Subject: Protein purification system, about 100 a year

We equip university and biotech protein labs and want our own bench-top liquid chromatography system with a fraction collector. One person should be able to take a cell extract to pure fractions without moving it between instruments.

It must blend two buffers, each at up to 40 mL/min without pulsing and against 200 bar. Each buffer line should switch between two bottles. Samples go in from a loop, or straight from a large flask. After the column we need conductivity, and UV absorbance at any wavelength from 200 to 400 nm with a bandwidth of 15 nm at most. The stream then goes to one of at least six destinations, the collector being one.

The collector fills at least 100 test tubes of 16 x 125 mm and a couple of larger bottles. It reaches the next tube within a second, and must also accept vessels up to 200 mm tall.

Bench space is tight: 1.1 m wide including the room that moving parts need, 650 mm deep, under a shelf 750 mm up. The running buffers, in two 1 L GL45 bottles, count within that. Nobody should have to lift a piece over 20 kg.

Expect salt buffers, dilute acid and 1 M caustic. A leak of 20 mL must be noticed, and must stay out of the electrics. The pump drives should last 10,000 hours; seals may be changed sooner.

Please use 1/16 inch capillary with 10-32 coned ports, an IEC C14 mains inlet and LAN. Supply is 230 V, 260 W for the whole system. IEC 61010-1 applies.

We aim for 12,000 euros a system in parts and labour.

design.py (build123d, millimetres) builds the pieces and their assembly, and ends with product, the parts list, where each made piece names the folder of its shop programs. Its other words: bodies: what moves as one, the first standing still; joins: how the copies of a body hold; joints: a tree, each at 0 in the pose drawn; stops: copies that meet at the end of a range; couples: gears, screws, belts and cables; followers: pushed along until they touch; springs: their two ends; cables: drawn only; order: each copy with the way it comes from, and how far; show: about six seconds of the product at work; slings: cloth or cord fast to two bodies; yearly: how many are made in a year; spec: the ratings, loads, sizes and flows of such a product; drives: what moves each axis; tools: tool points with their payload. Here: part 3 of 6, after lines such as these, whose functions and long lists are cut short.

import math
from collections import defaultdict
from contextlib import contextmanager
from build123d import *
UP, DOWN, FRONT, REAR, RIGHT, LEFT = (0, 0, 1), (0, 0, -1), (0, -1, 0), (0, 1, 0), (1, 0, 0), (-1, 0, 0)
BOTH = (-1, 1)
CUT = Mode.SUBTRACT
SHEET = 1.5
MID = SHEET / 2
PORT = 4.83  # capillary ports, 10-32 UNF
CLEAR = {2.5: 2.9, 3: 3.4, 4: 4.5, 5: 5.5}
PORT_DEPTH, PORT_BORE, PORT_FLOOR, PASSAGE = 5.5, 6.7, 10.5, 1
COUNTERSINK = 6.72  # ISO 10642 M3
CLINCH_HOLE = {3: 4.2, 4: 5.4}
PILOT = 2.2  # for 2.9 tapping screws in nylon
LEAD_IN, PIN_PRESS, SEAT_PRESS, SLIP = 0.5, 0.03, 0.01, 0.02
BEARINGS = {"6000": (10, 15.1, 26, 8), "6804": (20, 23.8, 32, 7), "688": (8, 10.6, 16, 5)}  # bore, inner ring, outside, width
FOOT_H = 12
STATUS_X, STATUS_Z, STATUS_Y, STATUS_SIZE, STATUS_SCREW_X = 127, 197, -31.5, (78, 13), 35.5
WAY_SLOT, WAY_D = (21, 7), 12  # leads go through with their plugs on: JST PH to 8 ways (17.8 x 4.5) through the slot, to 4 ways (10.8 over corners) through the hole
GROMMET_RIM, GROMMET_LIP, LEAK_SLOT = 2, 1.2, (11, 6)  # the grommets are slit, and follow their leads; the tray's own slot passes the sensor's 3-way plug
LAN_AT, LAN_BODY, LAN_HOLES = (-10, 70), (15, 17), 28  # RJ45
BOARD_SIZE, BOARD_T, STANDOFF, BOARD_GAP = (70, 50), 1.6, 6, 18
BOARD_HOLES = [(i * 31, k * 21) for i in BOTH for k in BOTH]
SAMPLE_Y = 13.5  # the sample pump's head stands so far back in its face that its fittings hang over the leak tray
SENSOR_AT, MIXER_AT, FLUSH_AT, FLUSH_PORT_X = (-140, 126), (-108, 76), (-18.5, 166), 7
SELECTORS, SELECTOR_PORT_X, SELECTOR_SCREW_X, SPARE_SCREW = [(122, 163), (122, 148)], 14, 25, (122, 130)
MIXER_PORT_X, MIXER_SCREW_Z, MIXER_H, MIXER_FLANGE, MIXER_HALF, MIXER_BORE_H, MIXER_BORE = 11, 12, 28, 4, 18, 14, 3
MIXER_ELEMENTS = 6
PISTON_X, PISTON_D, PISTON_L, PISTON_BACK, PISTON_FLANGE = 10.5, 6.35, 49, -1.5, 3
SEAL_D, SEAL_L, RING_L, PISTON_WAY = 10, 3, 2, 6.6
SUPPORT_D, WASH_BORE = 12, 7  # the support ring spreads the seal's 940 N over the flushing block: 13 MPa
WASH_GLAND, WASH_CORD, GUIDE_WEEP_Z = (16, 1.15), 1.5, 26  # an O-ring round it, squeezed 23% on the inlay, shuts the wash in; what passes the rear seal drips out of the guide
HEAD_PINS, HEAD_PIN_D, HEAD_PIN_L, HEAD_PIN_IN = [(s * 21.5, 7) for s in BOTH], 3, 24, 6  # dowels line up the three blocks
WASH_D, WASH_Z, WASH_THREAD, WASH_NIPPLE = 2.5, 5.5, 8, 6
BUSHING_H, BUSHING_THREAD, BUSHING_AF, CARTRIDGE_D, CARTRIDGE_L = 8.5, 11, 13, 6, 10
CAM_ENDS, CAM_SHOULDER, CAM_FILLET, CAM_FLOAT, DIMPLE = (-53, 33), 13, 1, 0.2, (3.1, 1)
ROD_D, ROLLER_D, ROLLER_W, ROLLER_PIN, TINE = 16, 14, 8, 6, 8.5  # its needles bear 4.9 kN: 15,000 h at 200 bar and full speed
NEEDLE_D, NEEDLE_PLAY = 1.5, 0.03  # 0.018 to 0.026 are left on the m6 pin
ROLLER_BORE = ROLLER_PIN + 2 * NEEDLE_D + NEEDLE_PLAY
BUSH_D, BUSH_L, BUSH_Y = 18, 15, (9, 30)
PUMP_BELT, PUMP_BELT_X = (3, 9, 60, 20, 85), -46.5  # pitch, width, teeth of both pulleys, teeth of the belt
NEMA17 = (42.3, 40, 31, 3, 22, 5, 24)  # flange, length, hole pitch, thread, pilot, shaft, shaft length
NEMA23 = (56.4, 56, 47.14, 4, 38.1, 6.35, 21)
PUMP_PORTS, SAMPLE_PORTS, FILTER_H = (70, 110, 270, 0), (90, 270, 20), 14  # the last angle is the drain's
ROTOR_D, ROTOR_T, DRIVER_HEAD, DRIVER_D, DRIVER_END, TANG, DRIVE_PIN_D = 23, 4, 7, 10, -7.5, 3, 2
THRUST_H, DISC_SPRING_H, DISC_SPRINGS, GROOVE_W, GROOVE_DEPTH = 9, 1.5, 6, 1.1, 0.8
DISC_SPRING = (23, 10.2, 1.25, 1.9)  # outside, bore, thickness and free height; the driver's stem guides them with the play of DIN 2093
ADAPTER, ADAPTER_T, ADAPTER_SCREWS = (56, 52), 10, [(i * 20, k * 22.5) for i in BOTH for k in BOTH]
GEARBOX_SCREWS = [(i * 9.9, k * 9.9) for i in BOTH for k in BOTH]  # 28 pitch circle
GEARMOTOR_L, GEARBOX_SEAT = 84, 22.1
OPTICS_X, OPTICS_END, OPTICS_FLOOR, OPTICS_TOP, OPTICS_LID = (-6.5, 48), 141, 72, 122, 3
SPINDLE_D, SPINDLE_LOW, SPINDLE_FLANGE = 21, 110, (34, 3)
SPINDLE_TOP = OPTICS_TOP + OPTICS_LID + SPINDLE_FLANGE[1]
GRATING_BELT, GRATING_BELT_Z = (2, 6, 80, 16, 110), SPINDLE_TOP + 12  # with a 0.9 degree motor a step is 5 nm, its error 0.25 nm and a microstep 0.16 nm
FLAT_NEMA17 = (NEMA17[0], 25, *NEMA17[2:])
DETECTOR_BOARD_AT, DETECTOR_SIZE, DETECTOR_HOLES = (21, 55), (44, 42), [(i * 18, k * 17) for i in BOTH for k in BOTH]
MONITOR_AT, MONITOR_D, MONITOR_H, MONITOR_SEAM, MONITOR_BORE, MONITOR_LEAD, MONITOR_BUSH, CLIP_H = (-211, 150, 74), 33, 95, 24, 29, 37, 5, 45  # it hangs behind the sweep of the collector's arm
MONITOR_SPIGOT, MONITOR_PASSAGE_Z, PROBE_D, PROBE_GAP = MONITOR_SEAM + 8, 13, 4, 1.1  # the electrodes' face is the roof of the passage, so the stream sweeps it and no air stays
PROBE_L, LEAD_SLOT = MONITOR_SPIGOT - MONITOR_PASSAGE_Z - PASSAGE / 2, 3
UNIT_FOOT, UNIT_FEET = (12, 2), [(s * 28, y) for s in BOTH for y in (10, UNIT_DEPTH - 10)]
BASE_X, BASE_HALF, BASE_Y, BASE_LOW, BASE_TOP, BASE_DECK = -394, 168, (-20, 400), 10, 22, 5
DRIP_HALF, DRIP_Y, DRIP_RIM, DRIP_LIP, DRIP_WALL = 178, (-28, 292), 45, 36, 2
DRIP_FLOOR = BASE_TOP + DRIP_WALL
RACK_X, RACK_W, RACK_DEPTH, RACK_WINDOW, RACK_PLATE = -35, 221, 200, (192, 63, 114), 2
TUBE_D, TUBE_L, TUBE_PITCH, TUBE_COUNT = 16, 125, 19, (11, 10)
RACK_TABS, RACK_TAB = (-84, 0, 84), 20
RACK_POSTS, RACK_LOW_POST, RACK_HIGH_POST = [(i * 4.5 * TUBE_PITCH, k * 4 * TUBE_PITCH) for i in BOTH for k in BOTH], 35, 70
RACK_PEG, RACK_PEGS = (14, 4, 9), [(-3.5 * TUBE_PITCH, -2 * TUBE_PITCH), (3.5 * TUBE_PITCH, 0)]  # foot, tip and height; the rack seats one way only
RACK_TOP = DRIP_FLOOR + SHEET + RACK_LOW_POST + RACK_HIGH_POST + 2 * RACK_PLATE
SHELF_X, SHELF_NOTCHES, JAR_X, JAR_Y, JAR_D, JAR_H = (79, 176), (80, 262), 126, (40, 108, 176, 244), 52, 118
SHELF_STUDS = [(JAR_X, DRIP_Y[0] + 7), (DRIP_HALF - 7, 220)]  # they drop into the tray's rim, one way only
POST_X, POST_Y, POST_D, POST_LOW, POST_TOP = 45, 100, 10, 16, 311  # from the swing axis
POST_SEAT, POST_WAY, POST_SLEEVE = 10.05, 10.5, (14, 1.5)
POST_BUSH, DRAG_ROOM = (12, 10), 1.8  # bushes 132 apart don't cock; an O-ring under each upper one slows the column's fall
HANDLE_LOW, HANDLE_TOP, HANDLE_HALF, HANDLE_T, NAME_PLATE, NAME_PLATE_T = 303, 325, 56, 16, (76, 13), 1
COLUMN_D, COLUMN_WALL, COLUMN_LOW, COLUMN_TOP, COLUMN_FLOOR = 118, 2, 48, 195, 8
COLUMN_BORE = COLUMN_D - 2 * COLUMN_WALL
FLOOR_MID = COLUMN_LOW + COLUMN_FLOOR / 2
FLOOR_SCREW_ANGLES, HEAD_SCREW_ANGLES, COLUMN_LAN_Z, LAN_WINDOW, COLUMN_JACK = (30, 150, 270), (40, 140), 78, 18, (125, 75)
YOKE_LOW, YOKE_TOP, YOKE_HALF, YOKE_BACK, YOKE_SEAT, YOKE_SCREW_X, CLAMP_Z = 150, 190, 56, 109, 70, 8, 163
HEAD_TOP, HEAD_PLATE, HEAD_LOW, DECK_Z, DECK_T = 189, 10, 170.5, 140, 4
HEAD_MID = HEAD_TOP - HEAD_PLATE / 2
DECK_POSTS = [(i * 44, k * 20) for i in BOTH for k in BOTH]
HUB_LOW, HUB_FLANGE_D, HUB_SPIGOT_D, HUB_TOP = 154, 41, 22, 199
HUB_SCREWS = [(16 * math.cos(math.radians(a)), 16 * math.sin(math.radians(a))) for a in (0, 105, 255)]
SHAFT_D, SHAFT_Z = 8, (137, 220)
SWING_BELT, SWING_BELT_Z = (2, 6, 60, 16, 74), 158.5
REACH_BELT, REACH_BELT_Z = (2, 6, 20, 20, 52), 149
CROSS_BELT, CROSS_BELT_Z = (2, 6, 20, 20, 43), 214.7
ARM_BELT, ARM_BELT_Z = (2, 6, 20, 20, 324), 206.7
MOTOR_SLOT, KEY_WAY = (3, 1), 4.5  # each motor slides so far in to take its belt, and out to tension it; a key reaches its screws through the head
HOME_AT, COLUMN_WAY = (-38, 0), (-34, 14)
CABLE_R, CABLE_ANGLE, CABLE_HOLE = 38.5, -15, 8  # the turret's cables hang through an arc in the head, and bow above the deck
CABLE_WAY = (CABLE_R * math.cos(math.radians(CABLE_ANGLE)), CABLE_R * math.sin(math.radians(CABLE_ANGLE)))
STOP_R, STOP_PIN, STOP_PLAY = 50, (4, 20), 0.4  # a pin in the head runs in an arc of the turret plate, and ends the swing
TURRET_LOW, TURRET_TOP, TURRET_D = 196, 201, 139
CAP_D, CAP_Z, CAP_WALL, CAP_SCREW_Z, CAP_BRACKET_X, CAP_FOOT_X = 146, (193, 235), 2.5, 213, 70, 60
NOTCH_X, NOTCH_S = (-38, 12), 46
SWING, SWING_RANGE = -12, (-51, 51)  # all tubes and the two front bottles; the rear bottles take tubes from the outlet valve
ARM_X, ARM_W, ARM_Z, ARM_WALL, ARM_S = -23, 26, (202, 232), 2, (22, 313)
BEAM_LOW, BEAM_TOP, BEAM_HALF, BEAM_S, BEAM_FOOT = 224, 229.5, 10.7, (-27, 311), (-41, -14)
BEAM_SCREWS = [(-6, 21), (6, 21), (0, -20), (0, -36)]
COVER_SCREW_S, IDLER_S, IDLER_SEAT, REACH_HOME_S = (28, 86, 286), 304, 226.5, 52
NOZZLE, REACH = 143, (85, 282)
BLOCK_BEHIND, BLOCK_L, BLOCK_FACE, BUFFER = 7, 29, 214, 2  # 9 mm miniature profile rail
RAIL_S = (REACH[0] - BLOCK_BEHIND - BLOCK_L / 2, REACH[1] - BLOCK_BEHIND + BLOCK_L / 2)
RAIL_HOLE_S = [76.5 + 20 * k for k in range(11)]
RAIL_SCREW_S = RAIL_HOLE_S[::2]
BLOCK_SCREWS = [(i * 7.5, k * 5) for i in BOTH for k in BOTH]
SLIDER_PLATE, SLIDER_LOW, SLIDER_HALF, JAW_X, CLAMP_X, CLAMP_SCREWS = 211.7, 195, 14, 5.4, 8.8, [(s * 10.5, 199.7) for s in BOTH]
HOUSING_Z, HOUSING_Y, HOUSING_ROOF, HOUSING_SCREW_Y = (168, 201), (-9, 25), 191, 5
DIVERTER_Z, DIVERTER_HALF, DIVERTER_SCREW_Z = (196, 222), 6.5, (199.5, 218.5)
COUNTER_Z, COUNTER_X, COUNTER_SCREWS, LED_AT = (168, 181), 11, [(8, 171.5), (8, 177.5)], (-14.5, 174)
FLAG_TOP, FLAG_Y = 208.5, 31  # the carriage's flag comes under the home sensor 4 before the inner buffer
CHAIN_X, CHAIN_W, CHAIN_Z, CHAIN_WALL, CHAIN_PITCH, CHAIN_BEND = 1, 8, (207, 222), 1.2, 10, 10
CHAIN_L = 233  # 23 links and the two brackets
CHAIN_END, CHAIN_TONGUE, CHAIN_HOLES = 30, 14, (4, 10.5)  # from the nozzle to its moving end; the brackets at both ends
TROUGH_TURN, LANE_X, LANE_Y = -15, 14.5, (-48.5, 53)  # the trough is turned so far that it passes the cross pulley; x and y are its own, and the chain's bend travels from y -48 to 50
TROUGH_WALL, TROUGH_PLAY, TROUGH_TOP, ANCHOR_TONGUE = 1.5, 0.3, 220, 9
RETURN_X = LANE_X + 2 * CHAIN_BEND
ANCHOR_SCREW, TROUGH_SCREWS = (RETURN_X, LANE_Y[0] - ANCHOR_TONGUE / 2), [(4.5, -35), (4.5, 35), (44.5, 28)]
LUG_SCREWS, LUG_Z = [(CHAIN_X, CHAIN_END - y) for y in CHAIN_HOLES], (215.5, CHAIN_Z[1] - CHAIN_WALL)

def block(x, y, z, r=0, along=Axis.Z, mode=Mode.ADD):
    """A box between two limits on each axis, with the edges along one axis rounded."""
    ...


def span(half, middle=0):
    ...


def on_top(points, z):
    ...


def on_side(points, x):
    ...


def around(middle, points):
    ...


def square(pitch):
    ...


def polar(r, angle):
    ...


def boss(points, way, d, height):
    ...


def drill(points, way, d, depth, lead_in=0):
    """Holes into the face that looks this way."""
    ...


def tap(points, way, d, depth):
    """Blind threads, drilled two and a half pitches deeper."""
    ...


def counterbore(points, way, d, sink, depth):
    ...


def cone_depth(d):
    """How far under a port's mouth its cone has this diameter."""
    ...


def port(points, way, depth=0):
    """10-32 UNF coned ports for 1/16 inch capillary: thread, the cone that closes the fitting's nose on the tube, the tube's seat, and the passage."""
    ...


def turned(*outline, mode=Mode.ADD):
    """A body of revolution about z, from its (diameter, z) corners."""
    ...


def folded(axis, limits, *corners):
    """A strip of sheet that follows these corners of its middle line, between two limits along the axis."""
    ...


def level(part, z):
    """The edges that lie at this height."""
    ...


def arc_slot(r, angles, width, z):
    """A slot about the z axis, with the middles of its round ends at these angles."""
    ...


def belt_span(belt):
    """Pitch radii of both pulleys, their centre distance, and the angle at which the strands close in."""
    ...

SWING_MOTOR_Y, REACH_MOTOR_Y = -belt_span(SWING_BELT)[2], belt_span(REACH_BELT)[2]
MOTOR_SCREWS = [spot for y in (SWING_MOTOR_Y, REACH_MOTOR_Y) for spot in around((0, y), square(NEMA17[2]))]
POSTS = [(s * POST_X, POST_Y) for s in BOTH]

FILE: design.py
def make_shelf():
    front, rear, top = DRIP_Y[0] - 0.8 - MID, DRIP_Y[1] + 0.8 + MID, DRIP_RIM + 0.1 + MID
    with BuildPart() as shelf:
        folded("x", (SHELF_X[0], SHELF_X[1] - 8), (front, DRIP_RIM - 8), (front, top), (rear, top), (rear, DRIP_RIM - 8))
        block(SHELF_X, (DRIP_Y[0] + 5, DRIP_Y[1] - 5), span(MID, top), 3)
        for y in SHELF_NOTCHES:
            block(span(9, SHELF_X[1]), span(9, y), span(SHEET, top), 2, mode=CUT)
        drill([(JAR_X, y, top + MID) for y in JAR_Y], UP, JAR_D + 1.5, SHEET)
        drill(on_top(SHELF_STUDS, top + MID), UP, 3, SHEET)
    return shelf.part


def make_rack_frame():
    side, (window, low, high) = RACK_DEPTH / 2 - MID, RACK_WINDOW
    with BuildPart() as frame:
        folded("x", span(RACK_W / 2), (-side, RACK_TOP), (-side, DRIP_FLOOR + MID), (side, DRIP_FLOOR + MID), (side, RACK_TOP))
        block(span(window / 2), span(RACK_DEPTH), (low, high), 3, Axis.Y, CUT)
        for x in RACK_TABS:
            block(span(RACK_TAB / 2 + 0.2, x), span(RACK_DEPTH), (RACK_TOP - RACK_PLATE, RACK_TOP), mode=CUT)
        drill(on_top(RACK_POSTS, DRIP_FLOOR), DOWN, 3, SHEET)
        drill(on_top(RACK_PEGS, DRIP_FLOOR), DOWN, RACK_PEG[0] + 0.5, SHEET)
        drill([(i * TUBE_PITCH / 2, k * TUBE_PITCH, DRIP_FLOOR) for i in range(-9, 10, 2) for k in (-3, -1, 1, 3)], DOWN, 8, SHEET)  # drains, between the tubes
    return frame.part


def rack_plate(tabs):
    with BuildPart() as plate:
        with BuildSketch():
            Rectangle(RACK_W, RACK_DEPTH - 2 * SHEET - 0.6)
            for x in tabs:
                with Locations((x, 0)):
                    Rectangle(RACK_TAB, RACK_DEPTH)
            with GridLocations(TUBE_PITCH, TUBE_PITCH, *TUBE_COUNT):
                Circle(TUBE_D / 2 + 0.3, mode=CUT)
            with Locations(*RACK_POSTS):
                Circle(CLEAR[3] / 2, mode=CUT)
        extrude(amount=RACK_PLATE)
    return plate.part


def make_rack_top_plate():
    return rack_plate(RACK_TABS)


def make_rack_lower_plate():
    return rack_plate(())


# ================================================================ Collector: posts and column

def make_post():
    length = POST_TOP - POST_LOW
    with BuildPart() as post:
        boss([(0, 0, 0)], UP, POST_D, length)
        tap([(0, 0, 0)], DOWN, 5, 11)
        tap([(0, 0, length)], UP, 5, 11)
    return post.part


def make_post_sleeve():
    with BuildPart() as sleeve:  # the column's lowest stop
        boss([(0, 0, 0)], UP, POST_SLEEVE[0], COLUMN_LOW - BASE_TOP)
        drill([(0, 0, 0)], DOWN, POST_SLEEVE[0] - 2 * POST_SLEEVE[1], COLUMN_LOW)
    return sleeve.part


def make_handle():
    ends, middle = [(x, 0) for x, _ in POSTS], (HANDLE_LOW + HANDLE_TOP) / 2
    with BuildPart() as handle:
        block(span(HANDLE_HALF), span(HANDLE_T / 2), (HANDLE_LOW, HANDLE_TOP), 2, Axis.Y)
        block(span(NAME_PLATE[0] / 2 + 0.2), span(NAME_PLATE_T, -HANDLE_T / 2), span(NAME_PLATE[1] / 2 + 0.2, middle), 2.2, Axis.Y, CUT)
        counterbore(on_top(ends, HANDLE_TOP), UP, 5, 5.5, HANDLE_TOP - HANDLE_LOW)
        drill(on_top(ends, HANDLE_LOW), DOWN, POST_SEAT, POST_TOP - HANDLE_LOW, LEAD_IN)
    return handle.part


def make_name_plate():
    with BuildPart() as plate:
        with BuildSketch():
            RectangleRounded(*NAME_PLATE, 2)
        extrude(amount=NAME_PLATE_T)
    return plate.part


def yoke_plan(z):
    neck, ear = 29, YOKE_BACK - 2 * (YOKE_BACK - POST_Y)
    with BuildSketch(Plane.XY.offset(z)) as plan:
        half = [(neck, 45), (neck, ear - 12), (neck + 9, ear), (YOKE_HALF, ear), (YOKE_HALF, YOKE_BACK), (neck + 4, YOKE_BACK), (neck - 5, YOKE_SEAT)]
        Polygon(*half, *[(-x, y) for x, y in half[::-1]], align=None)
        fillet(plan.vertices().filter_by(lambda v: v.Y > 50), 5.5)
        Circle(COLUMN_D / 2, mode=CUT)
    return plan.sketch


def make_yoke():
    with BuildPart() as yoke:
        extrude(yoke_plan(YOKE_LOW), amount=YOKE_TOP - YOKE_LOW, dir=UP)
        drill(on_top(POSTS, YOKE_TOP), UP, POST_WAY, YOKE_TOP - YOKE_LOW)
        drill(on_top(POSTS, YOKE_TOP), UP, POST_BUSH[0], POST_BUSH[1] + DRAG_ROOM, LEAD_IN)
        drill([(s * YOKE_SCREW_X, YOKE_SEAT, HEAD_MID) for s in BOTH], REAR, CLEAR[5], 20)
        drill([(YOKE_HALF, POST_Y, CLAMP_Z)], RIGHT, 4, YOKE_HALF - POST_X)
    return yoke.part


def make_lower_yoke():
    d, length = POST_BUSH
    with BuildPart() as yoke:
        extrude(yoke_plan(COLUMN_LOW), amount=length, dir=UP)
        drill(on_top(POSTS, COLUMN_LOW + length), UP, d, length, LEAD_IN)
        drill([(s * YOKE_SCREW_X, YOKE_SEAT, FLOOR_MID) for s in BOTH], REAR, CLEAR[4], 20)
    return yoke.part


def radial(angles, z, d=COLUMN_D):
    """Points on the column's wall, each with the way it faces."""
    return [([(*polar(d / 2, a), z)], (*polar(1, a), 0)) for a in angles]


def make_column_tube():
    with BuildPart() as tube:
        turned((COLUMN_BORE, COLUMN_LOW), (COLUMN_D, COLUMN_LOW), (COLUMN_D, COLUMN_TOP), (COLUMN_BORE, COLUMN_TOP))
        for spot in radial(FLOOR_SCREW_ANGLES, FLOOR_MID) + radial(HEAD_SCREW_ANGLES, HEAD_MID):
            drill(*spot, CLEAR[3], 4)
        drill([(s * YOKE_SCREW_X, COLUMN_D / 2, HEAD_MID) for s in BOTH], REAR, CLEAR[5], 8)
        drill([(s * YOKE_SCREW_X, COLUMN_D / 2, FLOOR_MID) for s in BOTH], REAR, CLEAR[4], 8)
        block(span(LAN_WINDOW / 2), span(6, COLUMN_D / 2), span(LAN_WINDOW / 2, COLUMN_LAN_Z), 2.2, Axis.Y, CUT)  # sockets
        drill([(0, COLUMN_D / 2, COLUMN_LAN_Z + s * LAN_HOLES / 2) for s in BOTH], REAR, CLEAR[3], 4)
        drill(*radial([COLUMN_JACK[0]], COLUMN_JACK[1])[0], 8, 4)
    return tube.part


def make_column_floor():
    d, top = COLUMN_BORE - 0.1, COLUMN_LOW + COLUMN_FLOOR
    with BuildPart() as floor:
        turned((0, COLUMN_LOW), (d, COLUMN_LOW), (d, top - LEAD_IN), (d - 1, top), (0, top))
        drill(on_top(BOARD_HOLES, top), UP, 3, COLUMN_FLOOR)
        for spot in radial(FLOOR_SCREW_ANGLES, FLOOR_MID, d):
            tap(*spot, 3, 7)
        tap([(s * YOKE_SCREW_X, d / 2, FLOOR_MID) for s in BOTH], REAR, 4, 8)
    return floor.part

def make_column_head():
    d, under, (_, _, seat, width) = COLUMN_BORE - 0.1, HEAD_TOP - HEAD_PLATE, BEARINGS["6804"]
    with BuildPart() as head:
        turned((0, HEAD_LOW), (seat + 7, HEAD_LOW), (seat + 7, under), (d - 1, under), (d, under + LEAD_IN), (d, HEAD_TOP), (0, HEAD_TOP))
        drill([(0, 0, HEAD_TOP)], UP, seat - 3.5, HEAD_TOP)
        drill([(0, 0, HEAD_TOP)], UP, seat - SEAT_PRESS, width, LEAD_IN)
        drill([(0, 0, HEAD_LOW)], DOWN, seat - SEAT_PRESS, width, LEAD_IN)
        drill(on_top(DECK_POSTS, HEAD_TOP), UP, 4, HEAD_PLATE)
        drill(on_top([HOME_AT], HEAD_TOP), UP, 3, HEAD_PLATE)
        drill(on_top([COLUMN_WAY], HEAD_TOP), UP, WAY_D, HEAD_PLATE)
        drill(on_top(MOTOR_SCREWS, HEAD_TOP), UP, KEY_WAY, HEAD_PLATE)
        drill([(-STOP_R, 0, HEAD_TOP)], UP, STOP_PIN[0] - 2 * SEAT_PRESS, HEAD_PLATE)
        extrude(arc_slot(CABLE_R, [CABLE_ANGLE + a for a in SWING_RANGE], CABLE_HOLE, under), amount=HEAD_PLATE, dir=UP, mode=CUT)
        for spot in radial(HEAD_SCREW_ANGLES, HEAD_MID, d):
            tap(*spot, 3, 7)
        tap([(s * YOKE_SCREW_X, d / 2, HEAD_MID) for s in BOTH], REAR, 5, 13)
    return head.part


def make_motor_deck():
    _, _, holes, thread, pilot, *_ = NEMA17
    with BuildPart() as deck:
        with BuildSketch():
            Circle(COLUMN_BORE / 2 - 0.5)
            Circle(8.75, mode=CUT)
            with Locations(*DECK_POSTS):
                Circle(CLEAR[4] / 2, mode=CUT)
            with Locations(COLUMN_WAY, CABLE_WAY):
                Circle(WAY_D / 2, mode=CUT)
            with Locations(*[(0, y - math.copysign(MOTOR_SLOT[0] - MOTOR_SLOT[1], y) / 2) for y in (SWING_MOTOR_Y, REACH_MOTOR_Y)]):
                SlotCenterToCenter(sum(MOTOR_SLOT), pilot + 0.4, rotation=90, mode=CUT)
                with Locations(*square(holes)):
                    SlotCenterToCenter(sum(MOTOR_SLOT), CLEAR[thread] + 0.2, rotation=90, mode=CUT)
        extrude(amount=DECK_T)
    return deck.part


def make_turret_hub():
    d, ring, seat, width = BEARINGS["6804"][0] - SLIP, BEARINGS["6804"][1] - 0.8, *BEARINGS["688"][2:]
    with BuildPart() as hub:
        turned((0, HUB_LOW), (d - 1, HUB_LOW), (d, HUB_LOW + LEAD_IN), (d, HEAD_TOP), (ring, HEAD_TOP), (ring, HEAD_TOP + 1), (HUB_FLANGE_D, HEAD_TOP + 1), (HUB_FLANGE_D, TURRET_LOW),
               (HUB_SPIGOT_D - 0.05, TURRET_LOW), (HUB_SPIGOT_D - 0.05, HUB_TOP - LEAD_IN), (HUB_SPIGOT_D - 1.05, HUB_TOP), (0, HUB_TOP))
        drill([(0, 0, HUB_TOP)], UP, seat - 2.5, HUB_TOP)
        drill([(0, 0, HUB_TOP)], UP, seat - SEAT_PRESS, width, LEAD_IN)
        drill([(0, 0, HUB_LOW)], DOWN, seat - SEAT_PRESS, width, LEAD_IN)
        drill(on_top(HUB_SCREWS, TURRET_LOW), UP, 4, TURRET_LOW - HEAD_TOP)
    return hub.part


def shaft_pulleys():
    return {"Shaft pulley": Pos(0, 0, REACH_BELT_Z) * Rot(0, 0, 90) * pulley_spot(REACH_BELT, 0, 90) * OVER, "Cross pulley": TURRET * Pos(ARM_X, 0, CROSS_BELT_Z) * pulley_spot(CROSS_BELT, 1, 0) * OVER}


def make_reach_shaft():
    (low, high), d = SHAFT_Z, SHAFT_D - SLIP
    with BuildPart() as shaft:
        turned((0, low), (d - 1, low), (d, low + LEAD_IN), (d, high - LEAD_IN), (d - 1, high), (0, high))
        for pulley, spot in shaft_pulleys().items():  # for their set screws
            x, y, z = (spot * Pos(SHAFT_D / 2, 0, pulley_sizes(pulley)[-1])).position
            drill([(x, y, z)], (x, y, 0), *DIMPLE)
    return shaft.part


# ================================================================ Collector: turret, arm and carriage

TROUGH = Rot(0, 0, TROUGH_TURN)


def in_trough(*spot):
    """A point of the trough, on the turret."""
    return tuple((TROUGH * Pos(*spot)).position)


def make_chain_trough():
    (front, rear), floor, side = LANE_Y, CHAIN_Z[0], CHAIN_W / 2 + TROUGH_PLAY
    left, right = LANE_X - side, RETURN_X + side
    with BuildPart() as trough:  # the chain lies on its floor, and is pushed along one wall and doubles back along the other
        block((left - TROUGH_WALL, right + TROUGH_WALL), LANE_Y, (floor - TROUGH_WALL, floor))
        block((left - TROUGH_WALL, left), (front - 1.5, rear), (floor - TROUGH_WALL, TROUGH_TOP), 0.5)
        block((right, right + TROUGH_WALL), LANE_Y, (floor - TROUGH_WALL, TROUGH_TOP))
        with BuildSketch(Plane.YZ.offset(left)):  # lead-in
            Polygon((front, floor - 0.6), (front + 3, floor), (front, floor), align=None)
        extrude(amount=2 * side, dir=RIGHT, mode=CUT)
        for x, y in (ANCHOR_SCREW, *TROUGH_SCREWS):  # feet; the cables pass between them, under the floor
            block(span(5, x), (y - 3.5, y + 6), (TURRET_TOP, floor), 2)
        drill(on_top([ANCHOR_SCREW, *TROUGH_SCREWS], floor), UP, CLEAR[3], floor - TURRET_TOP)
    return trough.part


def make_turret_plate():
    thick = TURRET_TOP - TURRET_LOW
    with BuildPart() as plate:
        boss([(0, 0, TURRET_LOW)], UP, TURRET_D, thick)
        block(NOTCH_X, (-TURRET_D, -NOTCH_S), (TURRET_LOW, TURRET_TOP), 4, mode=CUT)
        drill([(0, 0, TURRET_TOP)], UP, HUB_SPIGOT_D, thick)
        drill(on_top(HUB_SCREWS, TURRET_TOP), UP, CLEAR[4], thick)
        drill(on_top(around((ARM_X, 0), BEAM_SCREWS), TURRET_TOP), UP, 4, thick)
        drill([(s * CAP_FOOT_X, 0, TURRET_TOP) for s in BOTH], UP, 3, thick)
        drill([(HOME_AT[0], HOME_AT[1] - 6, TURRET_TOP)], UP, 6.5, thick)  # the home sensor finds this hole
        drill(on_top([CABLE_WAY], TURRET_TOP), UP, WAY_D, thick)
        drill([in_trough(*spot, TURRET_TOP) for spot in (ANCHOR_SCREW, *TROUGH_SCREWS)], UP, 3, thick)
        play = math.degrees(STOP_PLAY / 2 / STOP_R)
        extrude(arc_slot(STOP_R, (180 - SWING_RANGE[1] + play, 180 - SWING_RANGE[0] - play), STOP_PIN[0] + STOP_PLAY, TURRET_LOW), amount=thick, dir=UP, mode=CUT)
    return plate.part


def make_cap_bracket():
    with BuildPart() as bracket:
        folded("y", span(7), (CAP_FOOT_X - 7, TURRET_TOP + MID), (CAP_BRACKET_X - MID, TURRET_TOP + MID), (CAP_BRACKET_X - MID, CAP_SCREW_Z + 6))
        drill([(CAP_FOOT_X, 0, TURRET_TOP)], DOWN, CLEAR[3], SHEET)
        drill([(CAP_BRACKET_X, 0, CAP_SCREW_Z)], RIGHT, CLINCH_HOLE[3], SHEET)
    return bracket.part


def make_turret_cap():
    (low, top), inside, dish = CAP_Z, CAP_D - 2 * CAP_WALL, 76
    with BuildPart() as cap:
        turned((0, low), (CAP_D, low), (CAP_D, top), (0, top))
        fillet(level(cap, top), 5)
        drill([(0, 0, low)], DOWN, inside, top - low - 6)
        turned((0, top - 6), (inside, top - 6), (inside - 7, top - CAP_WALL), (0, top - CAP_WALL), mode=CUT)
        turned((0, top - 0.8), (dish - 4, top - 0.8), (dish, top), (0, top), mode=CUT)
        for s in BOTH:  # pads for the brackets
            block((s * CAP_BRACKET_X, s * (CAP_BRACKET_X + 1.5)), span(8), (TURRET_TOP + 4, CAP_SCREW_Z + 8))
            drill([(s * CAP_D / 2, 0, CAP_SCREW_Z)], (s, 0, 0), CLEAR[3], 4)
        block(NOTCH_X, (-CAP_D, -NOTCH_S), (low, top - CAP_WALL), mode=CUT)
        block(NOTCH_X, (-CAP_D, -58), (low, top), 2, mode=CUT)
        boss([(0, 40, top - 1)], UP, 14, 3.5)  # collar where the tubing enters
        drill([(0, 40, top + 2.5)], UP, 8, 6)
    return cap.part


def make_arm_beam():
    width, lug = span(BEAM_HALF), BLOCK_FACE
    with BuildPart() as beam:
        block(width, (-BEAM_S[1], -BEAM_S[0]), (BEAM_LOW, BEAM_TOP))
        block(width, (13, -BEAM_S[0]), (TURRET_TOP, BEAM_LOW))
        block(span(4.4), BEAM_FOOT, (TURRET_TOP, BEAM_LOW), 2)  # stands between the belt's strands
        block(width, (BUFFER - RAIL_S[0], BEAM_FOOT[1]), (lug, BEAM_LOW))
        block(width, (-RAIL_S[1] - BUFFER - 3.5, -RAIL_S[1] - BUFFER), (lug, BEAM_LOW))
        counterbore(on_top(BEAM_SCREWS, BEAM_TOP), UP, 4, 4.5, BEAM_TOP - TURRET_TOP)
        drill([(0, -s, BEAM_TOP) for s in (*RAIL_SCREW_S, *COVER_SCREW_S[1:])], UP, 3, BEAM_TOP - BEAM_LOW)
        tap([(0, -COVER_SCREW_S[0], BEAM_TOP)], UP, 3, 5.5)
        drill([(0, -REACH_HOME_S, BEAM_TOP)], UP, 3, BEAM_TOP - lug)
        for width, depth in ((CLEAR[4], BEAM_TOP - BEAM_LOW), (8.5, BEAM_TOP - IDLER_SEAT)):  # the tip idler slides to tension the arm's belt, and the root idler the cross belt
            with BuildSketch(Plane.XY.offset(BEAM_TOP)):
                SlotCenterToCenter(3, width)
                with Locations((0, 1 - IDLER_S)):
                    SlotCenterToCenter(3, width, rotation=90)
            extrude(amount=-depth, mode=CUT)
    return beam.part


def arm_section(wall):
    """The arm's outline, as a channel with this wall, or solid."""
    with BuildSketch() as section:
        with Locations((0, ARM_Z[0])):
            Rectangle(ARM_W, ARM_Z[1] - ARM_Z[0], align=(Align.CENTER, Align.MIN))
        fillet(section.vertices().group_by(Axis.Y)[-1], 2)
        if wall:
            with Locations((0, ARM_Z[0])):
                Rectangle(ARM_W - 2 * wall, BEAM_TOP - ARM_Z[0], align=(Align.CENTER, Align.MIN), mode=CUT)
    return section.sketch


def make_arm_cover():
    with BuildPart() as cover:  # it is screwed down over the beam's foot, and so stiffens the arm
        extrude(Plane.XZ.offset(ARM_S[0]) * arm_section(ARM_WALL), amount=ARM_S[1] - ARM_S[0], dir=FRONT)
        drill([(0, -s, ARM_Z[1]) for s in COVER_SCREW_S], UP, CLEAR[3], ARM_Z[1] - BEAM_TOP, (COUNTERSINK - CLEAR[3]) / 2)
    return cover.part


def make_arm_end_cap():
    inside = ARM_W / 2 - ARM_WALL - 0.2
    with BuildPart() as cap:
        extrude(Plane.XZ.offset(ARM_S[1]) * arm_section(0), amount=2, dir=FRONT)
        for s in BOTH:  # tongues
            block((s * (inside - 2), s * inside), (-ARM_S[1], 9 - ARM_S[1]), (ARM_Z[0], BEAM_LOW - 1))
    return cap.part


def make_slider():
    with BuildPart() as slider:
        block((-4.4, JAW_X), span(SLIDER_HALF), (SLIDER_LOW, SLIDER_PLATE))
        drill([(x + 1, y, SLIDER_LOW) for x, y in BLOCK_SCREWS if x > 0], DOWN, 8.2, SLIDER_PLATE - SLIDER_LOW)  # room for the screw heads
        block(span(10.4), span(SLIDER_HALF), (SLIDER_PLATE, BLOCK_FACE))
        drill(on_top(BLOCK_SCREWS, BLOCK_FACE), UP, CLEAR[3], BLOCK_FACE - SLIDER_PLATE)
        tap([(0, s * HOUSING_SCREW_Y, SLIDER_LOW) for s in BOTH], DOWN, 3, 7)
        drill(on_side(CLAMP_SCREWS, JAW_X), RIGHT, 3, 10)
    return slider.part


def make_belt_clamp():
    belt = span(ARM_BELT[1] / 2, ARM_BELT_Z)
    with BuildPart() as clamp:  # it squeezes the belt on the slider
        block((JAW_X, CLAMP_X), span(SLIDER_HALF), (SLIDER_LOW + 1, belt[1]))
        block((JAW_X, JAW_X + 1.05), span(SLIDER_HALF), (belt[0] - 0.5, belt[1]), mode=CUT)
        drill(on_side(CLAMP_SCREWS, CLAMP_X), RIGHT, CLEAR[3], CLAMP_X)
    return clamp.part


def make_carriage_housing():
    (low, top), x, wall = HOUSING_Z, span(ARM_W / 2, ARM_X), 2.5
    screws = [(ARM_X, BLOCK_BEHIND + s * HOUSING_SCREW_Y) for s in BOTH]
    with BuildPart() as housing:
        block(x, HOUSING_Y, HOUSING_Z, 1.5)
        block((x[1] - 2, 10), (DIVERTER_HALF, 15), (186, top))
        block((x[1] + 1, 10), (DIVERTER_HALF, 15), (190, DIVERTER_Z[1] + 2), 2, Axis.Y)  # carries the diverter valve
        block((x[0] + wall, x[1] - 8), (HOUSING_Y[0] + wall, HOUSING_Y[1]), (low + wall, HOUSING_ROOF), mode=CUT)
        block((ARM_X - 4.8, ARM_X + 11), span(SLIDER_HALF + 0.4, BLOCK_BEHIND), (SLIDER_LOW, top), mode=CUT)
        block(span(4, ARM_X), (HOUSING_Y[1] - 3, HOUSING_Y[1]), (top, FLAG_TOP))
        block(span(4, ARM_X), (HOUSING_Y[1] - 3, FLAG_Y), (FLAG_TOP - 3, FLAG_TOP))
        block(span(5, CHAIN_X), (15, CHAIN_END - 0.5), LUG_Z)  # takes the cable chain
        drill(on_top(LUG_SCREWS, LUG_Z[1]), UP, PILOT, LUG_Z[1] - LUG_Z[0])
        drill(on_top(screws, low), DOWN, 6.5, wall)
        drill(on_top(screws, SLIDER_LOW), UP, CLEAR[3], SLIDER_LOW - HOUSING_ROOF)
        drill([(0, 15, sum(DIVERTER_Z) / 2)], REAR, 12.4, 10)
        drill([(0, 15, z) for z in DIVERTER_SCREW_Z], REAR, PILOT, 10)
        drill(on_side(COUNTER_SCREWS, x[1]), RIGHT, PILOT, 8)
        drill([(LED_AT[0], HOUSING_Y[0], LED_AT[1])], FRONT, 3.3, 6)
        block((x[1] - 9, LED_AT[0] + 1.6), (HOUSING_Y[0] + 4, 3), span(2, LED_AT[1]), mode=CUT)  # way for its lead
        drill([(x[1], 19, LED_AT[1])], RIGHT, 3.3, 9)
    return housing.part


# ================================================================ Circuit boards

def bare_board(size, holes):
    with BuildPart() as board:
        with BuildSketch():
            RectangleRounded(*size, 2)
            with Locations(*holes):
                Circle(1.6, mode=CUT)
        extrude(amount=BOARD_T)
    return board.part


STATUS_HOLES = [(s * STATUS_SCREW_X, 0) for s in BOTH]


def make_controller_board():
    return bare_board(BOARD_SIZE, BOARD_HOLES)


def make_drive_board():
    return bare_board(BOARD_SIZE, BOARD_HOLES)


def make_detector_board():
    return bare_board(DETECTOR_SIZE, DETECTOR_HOLES)


def make_status_board():
    return bare_board(STATUS_SIZE, STATUS_HOLES)


# ================================================================ Bought parts: fasteners

HEADS_OF = {"ISO4762": {3: (5.5, 3, 2.5), 4: (7, 4, 3), 5: (8.5, 5, 4)}, "ISO7380": {3: (5.7, 1.65, 2), 4: (7.6, 2.2, 2.5)}}  # across, high, key


def hexagon(across, low, high, mode=Mode.ADD):
    corners = [(*polar(across / math.sqrt(3), 60 * k), low) for k in range(6)]
    extrude(Face(Wire.make_polygon(corners)), amount=high - low, dir=UP, mode=mode)


def make_screw(standard, d, length):
    with BuildPart() as screw:
        if standard == "TAPPING":
            turned((0, -length), (0.6, -length), (d, 2.3 - length), (d, 0), (5.5, 0), (5.5, 1.4), (3.6, 2.4), (0, 2.4))
            for arms in ((1.4, 0.3), (0.3, 1.4)):
                block(span(arms[0]), span(arms[1]), (1, 2.4), mode=CUT)
        elif standard == "ISO10642":
            turned((0, -length), (0.76 * d, -length), (d, 0.12 * d - length), (d, (d - COUNTERSINK) / 2), (COUNTERSINK, 0), (0, 0))
            hexagon(2, -1.1, 0, CUT)
        elif standard == "ISO4026":
            turned((0, -length), (0.7 * d, -length), (d, 0.15 * d - length), (d, 0), (0, 0))
            hexagon(d / 2, -d / 2, 0, CUT)
        else:
            across, high, key = HEADS_OF[standard][d]
            crown = [(across, 0.9 * high), (across - 0.2 * high, high)] if standard == "ISO4762" else [(across, 0.15 * high), (0.85 * across, 0.55 * high), (0.5 * across, high)]
            turned((0, -length), (0.76 * d, -length), (d, 0.12 * d - length), (d, 0), (across, 0), *crown, (0, high))
            hexagon(key, 0.45 * high, high, CUT)
    return screw.part


def nut(d, across, high):
    with BuildPart() as part:
        hexagon(across, 0, high)
        drill([(0, 0, high)], UP, d, high)
    return part.part


def ring(bore, d, high):
    with BuildPart() as part:
        turned((bore, 0), (d, 0), (d, high), (bore, high))
    return part.part


def spacer(d, across, length):
    """Hexagon standoff: a stud below, a thread above."""
    with BuildPart() as part:
        hexagon(across, 0, length)
        boss([(0, 0, 0)], DOWN, d, 2 * d)
        drill([(0, 0, length)], UP, d, min(2.5 * d, length - 1))
    return part.part


def make_earth_nut():
    with BuildPart() as part:
        add(nut(4, 7, 4.6))
        turned((4, 0), (10, 0), (10, 0.8), (7, 1.4), (4, 1.4))
    return part.part


def make_fan_nut():
    with BuildPart() as part:
        add(nut(4, 7, 3.2))
        turned((4, 3.2), (6.6, 3.2), (5.6, 5), (4, 5))
    return part.part


def make_socket_nut():
    return nut(3, 5.5, 2.4)


def make_barb_nut():
    return nut(5, 8, 2.7)


def make_jack_nut():
    return nut(8, 13, 4)


def clinch_nut(d, across, high):
    with BuildPart() as clinch:
        turned((d, -0.9), (CLINCH_HOLE[d], -0.9), (CLINCH_HOLE[d], 0), (across, 0), (across, high), (d, high))
    return clinch.part


def make_foot_nut():
    return clinch_nut(4, 7.9, 2)


def make_case_nut():
    return clinch_nut(3, 6.3, 1.5)


def make_board_standoff():
    return ring(3, CLINCH_HOLE[3], STANDOFF)


def make_rack_stud():
    return ring(0, 3, 8)


def make_rack_standoff():
    return nut(3, 5.5, RACK_LOW_POST)


def make_earth_stud():
    return ring(0, 4, 10)


def make_drive_pin():
    return ring(0, DRIVE_PIN_D, 6)


def make_head_pin():
    return ring(0, HEAD_PIN_D, HEAD_PIN_L)


def make_mixer_plug():
    return ring(0, MIXER_BORE, 6)


def make_roller_pin():
    return ring(0, ROLLER_PIN, 14)


def make_stop_pin():
    return ring(0, *STOP_PIN)


def make_board_spacer():
    return spacer(3, 5, BOARD_GAP)


def make_floor_spacer():
    return spacer(3, 5, STANDOFF)


def make_rack_spacer():
    return spacer(3, 5.5, RACK_HIGH_POST)


def make_deck_spacer():
    return spacer(4, 7, HEAD_TOP - HEAD_PLATE - DECK_Z - DECK_T)


def make_shaft_spacer():
    return ring(SHAFT_D + 0.1, 10.4, CROSS_BELT_Z - 12 - HUB_TOP)


def make_shaft_sleeve():
    return ring(SHAFT_D + 0.1, 10.4, HUB_TOP - HUB_LOW - 2 * BEARINGS["688"][3])


def make_spindle_sleeve():
    return ring(SHAFT_D + 0.1, 10.4, SPINDLE_TOP - SPINDLE_LOW - 2 * BEARINGS["688"][3])


def make_hub_spacer():
    bore, _, _, width = BEARINGS["6804"]
    return ring(bore + 0.1, bore + 3, HEAD_TOP - HEAD_LOW - 2 * width)


def make_head_spacer():
    return ring(4.3, 8, SAMPLE_Y - SHEET)


def make_unit_foot():
    return ring(0, *UNIT_FOOT)


def thumb_screw(length, collar, head):
    with BuildPart() as screw:
        turned((0, -length), (3, -length), (4, 0.5 - length), (4, 0), (8, 0), (8, collar), (head, collar), (head, collar + 3), (head - 1, collar + 3.5), (0, collar + 3.5))
    return screw.part


def make_height_screw():
    return thumb_screw(10, 6, 16)


def make_cell_screw():
    return thumb_screw(35, 3, 13)


def stud_foot(d, high, thread, length):
    with BuildPart() as foot:
        turned((0, -high), (d - 4, -high), (d - 1, 1.5 - high), (d, 0), (thread, 0), (thread, length), (0, length))
    return foot.part


def make_module_foot():
    return stud_foot(25, FOOT_H, 4, 4)


def make_collector_foot():
    return stud_foot(32, BASE_LOW, 6, 10)


def grommet(sheet, bore, hole=(WAY_D, WAY_D)):
    """It is slit from its bore to its rim, and so goes round a lead that has its plugs on."""
    with BuildPart() as part:
        for rim, low, thick in ((GROMMET_RIM, -GROMMET_LIP, GROMMET_LIP), (0, 0, sheet), (GROMMET_RIM, sheet, GROMMET_LIP)):
            with BuildSketch(Plane.XY.offset(low)):
                if hole[0] > hole[1]:
                    SlotOverall(hole[0] + rim, hole[1] + rim)
                else:
                    Circle((hole[0] + rim) / 2)
            extrude(amount=thick)
        drill([(0, 0, -GROMMET_LIP)], DOWN, bore, sheet + 2 * GROMMET_LIP)
        block(span(0.05), (0, -hole[1]), (-GROMMET_LIP, sheet + GROMMET_LIP), mode=CUT)
    return part.part


def make_grommet():
    return grommet(SHEET, 4, WAY_SLOT)


def make_face_grommet():
    return grommet(SHEET, 3)


def make_deck_grommet():
    return grommet(DECK_T, 9.5)


def make_turret_grommet():
    return grommet(TURRET_TOP - TURRET_LOW, 9.5)


def make_cable_bush():
    return ring(3, MONITOR_BUSH + 0.3, 3)


def make_lid_grommet():
    return grommet(OPTICS_LID, 5)


def make_buffer():
    with BuildPart() as pad:
        block(span(9), span(BUFFER / 2), (BLOCK_FACE + 0.5, BLOCK_FACE + 7.5))
    return pad.part


# ================================================================ Bought parts: motors, belts and bearings

def motor_body(side, z):
    with BuildSketch(Plane.XY.offset(z)) as outline:
        Rectangle(side, side)
        chamfer(outline.vertices(), 4.5)
    return outline.sketch


def stepper(side, length, holes, thread, pilot, shaft, _):
    with BuildPart() as motor:
        for top, tall, inset in ((0, 8, 0), (-8, length - 17, 0.6), (9 - length, 9, 0)):  # end cap, laminations, end cap
            extrude(motor_body(side - inset, top), amount=-tall)
        boss([(0, 0, 0)], UP, pilot, 2)
        drill([(0, 0, 2)], UP, shaft + 0.2, length - 2)
        drill(on_top(square(holes), 0), UP, thread, 1.5 * thread + 1)
    return motor.part


def stepper_shaft(_, length, *more):
    *_, d, out = more
    with BuildPart() as shaft:
        turned((0, 5 - length), (d, 5 - length), (d, out - 0.3), (d - 0.6, out), (0, out))
        block((d / 2 - 0.5, d), span(d), (out - 16, out), mode=CUT)
    return shaft.part


def make_small_stepper():
    return stepper(*NEMA17)


def make_small_stepper_shaft():
    return stepper_shaft(*NEMA17)


def make_grating_stepper():
    return stepper(*FLAT_NEMA17)


def make_grating_stepper_shaft():
    return stepper_shaft(*FLAT_NEMA17)


def make_pump_stepper():
    return stepper(*NEMA23)


def make_pump_stepper_shaft():
    return stepper_shaft(*NEMA23)


def make_valve_gearmotor():
    with BuildPart() as motor:
        turned((0, -34), (36, -34), (36, 0), (22, 0), (22, 2), (0, 2))
        extrude(motor_body(NEMA17[0], -34), amount=-NEMA17[1])
        boss([(0, 0, -GEARMOTOR_L)], UP, 30, 10)  # encoder
        drill([(0, 0, 2)], UP, 8.2, 22)
        drill(on_top(GEARBOX_SCREWS, 0), UP, 3, 7)
    return motor.part


def make_valve_gearmotor_shaft():
    end = ADAPTER_T + SHEET + DRIVER_END + 6
    with BuildPart() as shaft:
        boss([(0, 0, -19.5)], UP, 8, end + 19.5)
        for s in BOTH:
            block((s * TANG / 2, s * 5), span(5), (end - 7, end), mode=CUT)
    return shaft.part


def pulley_teeth(pitch, teeth):
    tip, k = teeth * pitch / math.tau - 0.127 * pitch, pitch / 2
    groove = [(0, -0.64), (-0.78, -0.45), (-0.78, 0.45), (0, 0.64)]
    return Face(Wire.make_polygon([polar(tip + u * k, 360 * n / teeth + math.degrees(v * k / tip)) for n in range(teeth) for u, v in groove]))


def pulley_sizes(piece):
    """Half the face, the diameters of the plain end's flange, the hub's flange and the hub, and the set screw's height."""
    belt, teeth, bore = PULLEYS[piece]
    flange, root, side = round(teeth * belt[0] / math.pi + 3.2), round(teeth * belt[0] / math.pi - 2.2, 1), OPEN_PULLEYS.get(piece)
    return belt[1] / 2 + 0.5, root if side == -1 else flange, root if side == 1 else flange, root - 0.2 if side == 1 else min(flange - 0.5, bore + 11), belt[1] / 2 + 5


def make_pulley(piece):
    """A timing pulley about the belt's middle, with its hub above."""
    (belt, teeth, bore), (face, lower, upper, hub, screw) = PULLEYS[piece], pulley_sizes(piece)
    with BuildPart() as wheel:
        turned((bore, -face - 1.5), (bore + 2.4, -face - 1.5), (bore + 2.4, -face - 1), (lower, -face - 1), (lower, -face), (bore + 2, -face), (bore + 2, face), (upper, face), (upper, face + 1),
               (hub, face + 1), (hub, face + 8), (bore + 2.4, face + 8), (bore + 2.4, face + 8.5), (bore, face + 8.5))
        drill([(hub / 2, 0, screw)], RIGHT, 3, hub / 2)
        extrude(Pos(0, 0, -face) * (pulley_teeth(belt[0], teeth) - Face(Wire.make_circle(bore / 2 + 0.5))), amount=2 * face, dir=UP)
    return wheel.part


PULLEYS = {"Cam pulley": (PUMP_BELT, 60, 10), "Pump motor pulley": (PUMP_BELT, 20, 6.35), "Hub pulley": (SWING_BELT, 60, 20), "Swing motor pulley": (SWING_BELT, 16, 5),
           "Reach motor pulley": (REACH_BELT, 20, 5), "Shaft pulley": (REACH_BELT, 20, SHAFT_D), "Cross pulley": (CROSS_BELT, 20, SHAFT_D),
           "Grating pulley": (GRATING_BELT, 80, SHAFT_D), "Grating motor pulley": (GRATING_BELT, 16, 5)}
OPEN_PULLEYS = {"Swing motor pulley": -1, "Cross pulley": -1, "Reach motor pulley": 1, "Grating motor pulley": -1}  # a belt slides onto these, from the plain end or over the hub; its other pulley guides it


def make_belt(belt):
    """A toothed belt round a pulley at the origin and one on the x axis."""
    pitch, width, _, _, teeth = belt
    r1, r2, centres, lean = belt_span(belt)
    run, wrap, k = centres * math.cos(lean), r2 * (math.pi - 2 * lean), pitch / 2

    def spot(s, out):
        if s < run + wrap / 2:
            turn, ahead = math.pi / 2 - lean - max(s - run, 0) / r2, min(s - run, 0)
            x, r = centres, r2
        else:
            turn, ahead = lean - math.pi / 2 - max(s - 2 * run - wrap, 0) / r1, min(s - 2 * run - wrap, 0)
            x, r = 0, r1
            if s < run + wrap:
                turn, ahead, x, r = math.pi / 2 - lean - (s - run) / r2, 0, centres, r2
        return x + (r + out) * math.cos(turn) + ahead * math.sin(turn), (r + out) * math.sin(turn) - ahead * math.cos(turn), 0

    tooth = [(-0.55, -0.24), (-0.3, -0.96), (0.3, -0.96), (0.55, -0.24)]
    inside = Wire.make_polygon([spot((n + 0.5) * pitch + u * k, v * k) for n in range(teeth) for u, v in tooth])
    a, b, c, d = (spot(s, 0.37 * k) for s in (0, run, run + wrap, 2 * run + wrap))
    back = Wire([Edge.make_line(a, b), Edge.make_three_point_arc(b, (centres + r2 + 0.37 * k, 0), c), Edge.make_line(c, d), Edge.make_three_point_arc(d, (-r1 - 0.37 * k, 0), a)])
    with BuildPart() as part:
        extrude(Pos(0, 0, -width / 2) * Face(back, [inside]), amount=width, dir=UP)
    return part.part


IDLER_Z = (ARM_BELT_Z - 4.5, CROSS_BELT_Z + 5)


def make_idler_wheel():
    with BuildPart() as wheel:
        extrude(Pos(0, 0, IDLER_Z[0]) * pulley_teeth(ARM_BELT[0], ARM_BELT[2]), amount=IDLER_Z[1] - IDLER_Z[0], dir=UP)
        boss([(0, 0, IDLER_Z[0]), (0, 0, IDLER_Z[1] - 1)], UP, 16, 1)
        drill([(0, 0, IDLER_Z[1])], UP, 6.1, 20)
        drill([(0, 0, IDLER_Z[0])], DOWN, 8.2, 1.1)
    return wheel.part


def make_idler_stud():
    with BuildPart() as stud:
        turned((0, IDLER_Z[0]), (8, IDLER_Z[0]), (8, IDLER_Z[0] + 1), (6, IDLER_Z[0] + 1), (6, IDLER_Z[1] + 0.1), (9, IDLER_Z[1] + 0.1), (9, BEAM_LOW), (0, BEAM_LOW))
        drill([(0, 0, BEAM_LOW)], UP, 4, 8)
    return stud.part


def make_inner_ring(size):
    bore, d, _, width = BEARINGS[size]
    return ring(bore, d, width)


def make_outer_ring(size):
    _, d, outside, width = BEARINGS[size]
    return ring(d + 0.1, outside, width)


def make_rod_bush():
    return ring(ROD_D, BUSH_D, BUSH_L)


def make_post_bush():
    return ring(POST_D + 0.05, *POST_BUSH)


def make_drag_ring():
    with BuildPart() as seal:
        Torus(5.5, 0.6)
    return seal.part


def make_needle_set():
    return ring(ROLLER_BORE - 2 * NEEDLE_D, ROLLER_BORE, ROLLER_W - 0.4)


def make_thrust_housing_washer():
    return ring(11, 24, 2.5)


def make_thrust_shaft_washer():
    with BuildPart() as washer:  # with the ring of balls
        turned((13, 2.5), (21, 2.5), (21, THRUST_H - 2.5), (24, THRUST_H - 2.5), (24, THRUST_H), (DRIVER_D, THRUST_H), (DRIVER_D, THRUST_H - 2.5), (13, THRUST_H - 2.5))
    return washer.part


def make_disc_spring():
    d, bore, thick, _ = DISC_SPRING
    with BuildPart() as disc:  # pressed from its free height
        turned((d, 0), (d - 1, 0), (bore, DISC_SPRING_H - thick), (bore, DISC_SPRING_H), (bore + 1, DISC_SPRING_H), (d, thick))
    return disc.part


def make_guide_rail():
    with BuildPart() as rail:
        block(span(4.5), (0.5 - RAIL_S[1], -0.5 - RAIL_S[0]), (BEAM_LOW - 6.5, BEAM_LOW))
        for s in BOTH:  # ball tracks
            block((s * 3.7, s * 4.5), (-RAIL_S[1], -RAIL_S[0]), (BEAM_LOW - 5, BEAM_LOW - 3.5), mode=CUT)
        holes = [(0, -s, BEAM_LOW - 6.5) for s in RAIL_HOLE_S]
        drill(holes, DOWN, 3.5, 6.5)
        drill(holes, DOWN, 6, 3.5)
    return rail.part


def make_guide_block():
    with BuildPart() as carriage:
        block(span(10), span(BLOCK_L / 2), (BLOCK_FACE, BEAM_LOW - 2))
        block(span(4.55), span(BLOCK_L), (BEAM_LOW - 6.55, BEAM_LOW), mode=CUT)
        for s in BOTH:
            block((s * 3.75, s * 4.55), span(BLOCK_L / 2), (BEAM_LOW - 4.95, BEAM_LOW - 3.55))
        drill(on_top(BLOCK_SCREWS, BLOCK_FACE), DOWN, 3, 3.3)
    return carriage.part


def chain_path():
    """The chain's middle line, from the carriage into the trough, round the bend and back to its anchor."""
    turn, start = math.radians(-TROUGH_TURN), CHAIN_END - NOZZLE
    corner, entry = (CHAIN_X * math.cos(turn) - LANE_X) / math.sin(turn), (CHAIN_X - LANE_X * math.cos(turn)) / math.sin(turn)  # where it meets the lane: y on the turret, and in the trough
    bend, cut = (CHAIN_L - (corner - start) - math.pi * CHAIN_BEND + entry + LANE_Y[0]) / 2, CHAIN_BEND * math.tan(turn / 2)
    with BuildLine(Plane.XY.offset(sum(CHAIN_Z) / 2)) as path:
        run = Line((CHAIN_X, start), (CHAIN_X, corner - cut))
        run = TangentArc(run @ 1, in_trough(LANE_X, entry + cut), tangent=run % 1)
        run = Line(run @ 1, in_trough(LANE_X, bend))
        run = TangentArc(run @ 1, in_trough(RETURN_X, bend), tangent=run % 1)
        Line(run @ 1, in_trough(RETURN_X, LANE_Y[0]))
    return Wire(path.edges())

def make_cable_chain():
    path, (low, high), end = chain_path(), CHAIN_Z, CHAIN_END - NOZZLE
    links, room = round(path.length / CHAIN_PITCH), high - low - 2 * CHAIN_WALL
    with BuildPart() as chain:
        with BuildSketch(Plane(path @ 0, x_dir=RIGHT, z_dir=REAR)):
            Rectangle(CHAIN_W, high - low)
            Rectangle(CHAIN_W - 2 * CHAIN_WALL, room, mode=CUT)
        sweep(path=path)
        with Locations(*[Plane(path @ (k / links), x_dir=path % (k / links), z_dir=UP).location for k in range(1, links)]):
            Box(CHAIN_PITCH * 0.4, CHAIN_W + 1, room - 1, mode=CUT)
        block(span(CHAIN_W / 2, CHAIN_X), (end - CHAIN_TONGUE, end), (high - CHAIN_WALL, high))
        with Locations(TROUGH * Pos(RETURN_X, LANE_Y[0], low)):
            Box(CHAIN_W, ANCHOR_TONGUE - 0.5, CHAIN_WALL, align=(Align.CENTER, Align.MAX, Align.MIN))
        drill([*on_top(around((0, -NOZZLE), LUG_SCREWS), high), in_trough(*ANCHOR_SCREW, low + CHAIN_WALL)], UP, CLEAR[3], CHAIN_WALL)
    return chain.part


# ================================================================ Bought parts: liquid path

def make_piston():
    with BuildPart() as piston:
        turned((0, 0), (12, 0), (12, PISTON_FLANGE), (8.5, PISTON_FLANGE), (8.5, 9), (PISTON_D, 9), (PISTON_D, PISTON_L - LEAD_IN), (PISTON_D - 1, PISTON_L), (0, PISTON_L))
    return piston.part


def make_piston_seal():
    inner, outer = PISTON_D - 0.25, SEAL_D + 0.25
    with BuildPart() as seal:  # a U section, open toward the pressure; its lips are sprung against piston and bore
        turned((PISTON_D, 0), (SEAL_D, 0), (outer, SEAL_L - 1), (outer, SEAL_L), (outer - 1, SEAL_L), (SEAL_D - 1, 1.2), (PISTON_D + 1, 1.2), (inner + 1, SEAL_L), (inner, SEAL_L), (inner, SEAL_L - 1))
    return seal.part


def make_backing_ring():
    return ring(PISTON_D + 0.05, SEAL_D - 0.05, RING_L)


def make_check_cartridge():
    return ring(PASSAGE, CARTRIDGE_D, CARTRIDGE_L)


def make_mixing_elements():
    with BuildPart() as elements:
        for k in range(MIXER_ELEMENTS):
            with Locations(Pos(0, 0, (k - (MIXER_ELEMENTS - 1) / 2) * MIXER_BORE) * Rot(0, 0, 90 * k)):
                Box(MIXER_BORE - 0.05, 0.5, MIXER_BORE + 0.2)
    return elements.part


def make_dummy_cartridge():
    return ring(PASSAGE, CARTRIDGE_D, CARTRIDGE_L)


def make_purge_seal():
    with BuildPart() as seal:
        Torus(4.5, 0.75)
    return seal.part


def make_wash_seal():
    with BuildPart() as seal:
        Torus((SUPPORT_D + WASH_CORD) / 2, WASH_CORD / 2)
    return seal.part


def make_driver_seal():
    with BuildPart() as seal:
        Torus(12, 0.75)
    return seal.part


FITTING_H, FITTING_THREAD, FITTING_NECK, NOSE_D = 8, 5, 0.5, (3.7, 2.2)


def fitting(bore, d, high, neck=FITTING_NECK):
    """Its nose is wedged in the port's cone, and its head stays clear."""
    root, tip = [(across, -cone_depth(across)) for across in NOSE_D]
    with BuildPart() as part:
        turned((bore, tip[1]), tip, root, (root[0], -FITTING_THREAD), (PORT, 0.5 - FITTING_THREAD), (PORT, neck), (d, neck), (d, high - 1), (d - 2, high), (bore, high))
    return part.part


def make_fitting():
    return fitting(1.8, 8, FITTING_H)


def make_tube_adapter():
    with BuildPart() as part:
        add(fitting(1.5, 8, FITTING_H))
        drill([(0, 0, FITTING_H)], UP, 3.3, 6)
    return part.part


def make_blind_plug():
    return fitting(0, 11, FITTING_H)


def make_inline_filter():
    with BuildPart() as part:
        add(fitting(PASSAGE, 12, FILTER_H))
        port([(0, 0, FILTER_H)], UP)
    return part.part


TRANSDUCER_L = 28


def make_pressure_transducer():
    with BuildPart() as sensor:
        add(fitting(0, 12.7, TRANSDUCER_L, 2.5))
        hexagon(13, 4, 10)
    return sensor.part


def make_selection_valve():
    with BuildPart() as valve:
        block(span(21), span(6.5), (0, 12), 6)
        block(span(SELECTOR_SCREW_X + 4), span(4), (0, 3), 3)
        block(span(18), span(5), (-34, 0), 2)  # solenoids
        port([(k * SELECTOR_PORT_X, 0, 12) for k in (-1, 0, 1)], UP)
        drill([(s * SELECTOR_SCREW_X, 0, 3) for s in BOTH], UP, CLEAR[3], 3)
    return valve.part


def make_flush_pump():
    barbs = [(s * FLUSH_PORT_X, 0, 0) for s in BOTH]
    with BuildPart() as pump:
        block(span(13), (-14, 10), (-30, 0), 2)
        boss(barbs, UP, 5, 5)
        boss(barbs, UP, 3.2, 11)
        drill([(x, y, 11) for x, y, _ in barbs], UP, 1.6, 14)
    return pump.part


def nipple(thread, length, d, out, bore):
    with BuildPart() as part:
        turned((bore, -length), (thread, -length), (thread, 0), (d + 2, 0), (d + 2, 2), (d, 2), (d, out - 1), (d - 1, out), (bore, out))
    return part.part


def make_drain_nipple():
    return nipple(6, 6, 7, 12, 4)


def make_wash_nipple():
    return nipple(4, WASH_THREAD, 3, WASH_NIPPLE, 1.6)


def make_flow_cell():
    with BuildPart() as cell:
        block(span(11.8), (-34, 8), (0, 16))
        boss([(0, 0, 0)], DOWN, 7.9, SHEET - 0.2)  # centres it in the face
        drill([(0, 0, 16)], UP, 2, 16 + SHEET)
        port([(s * 6, -34, 8) for s in BOTH], FRONT)
    return cell.part


def make_conductivity_cell():
    with BuildPart() as cell:
        turned((0, -PROBE_L), (PROBE_D, -PROBE_L), (PROBE_D, 0), (20, 0), (20, 40), (0, 40))
    return cell.part


def make_diverter_valve():
    middle = sum(DIVERTER_Z) / 2
    with BuildPart() as valve:
        block(span(DIVERTER_HALF), span(DIVERTER_HALF), DIVERTER_Z, 1)
        boss([(0, DIVERTER_HALF, middle)], REAR, 12, 22)  # solenoid
        drill([(0, -DIVERTER_HALF, z) for z in DIVERTER_SCREW_Z], FRONT, 3.1, 2 * DIVERTER_HALF)
        drill([(0, -DIVERTER_HALF, middle)], FRONT, PORT, 5)  # waste
        drill([(DIVERTER_HALF, 0, middle + 4)], RIGHT, PORT, 4)  # inlet
        turned((0, 174), (2, 174), (3, 177), (3, 182), (12, 182), (12, 187), (5, 187), (5, DIVERTER_Z[0]), (0, DIVERTER_Z[0]))  # drop former
        drill([(0, 0, 174)], DOWN, PASSAGE, 20)
    return valve.part


def make_drop_counter():
    with BuildPart() as counter:
        block((ARM_X + ARM_W / 2, COUNTER_X), (-8, 12), COUNTER_Z, 1.5)
        drill([(0, 0, COUNTER_Z[1])], UP, 8, 15)
        counterbore(on_side(COUNTER_SCREWS, COUNTER_X), RIGHT, 3, 8, 25)
    return counter.part
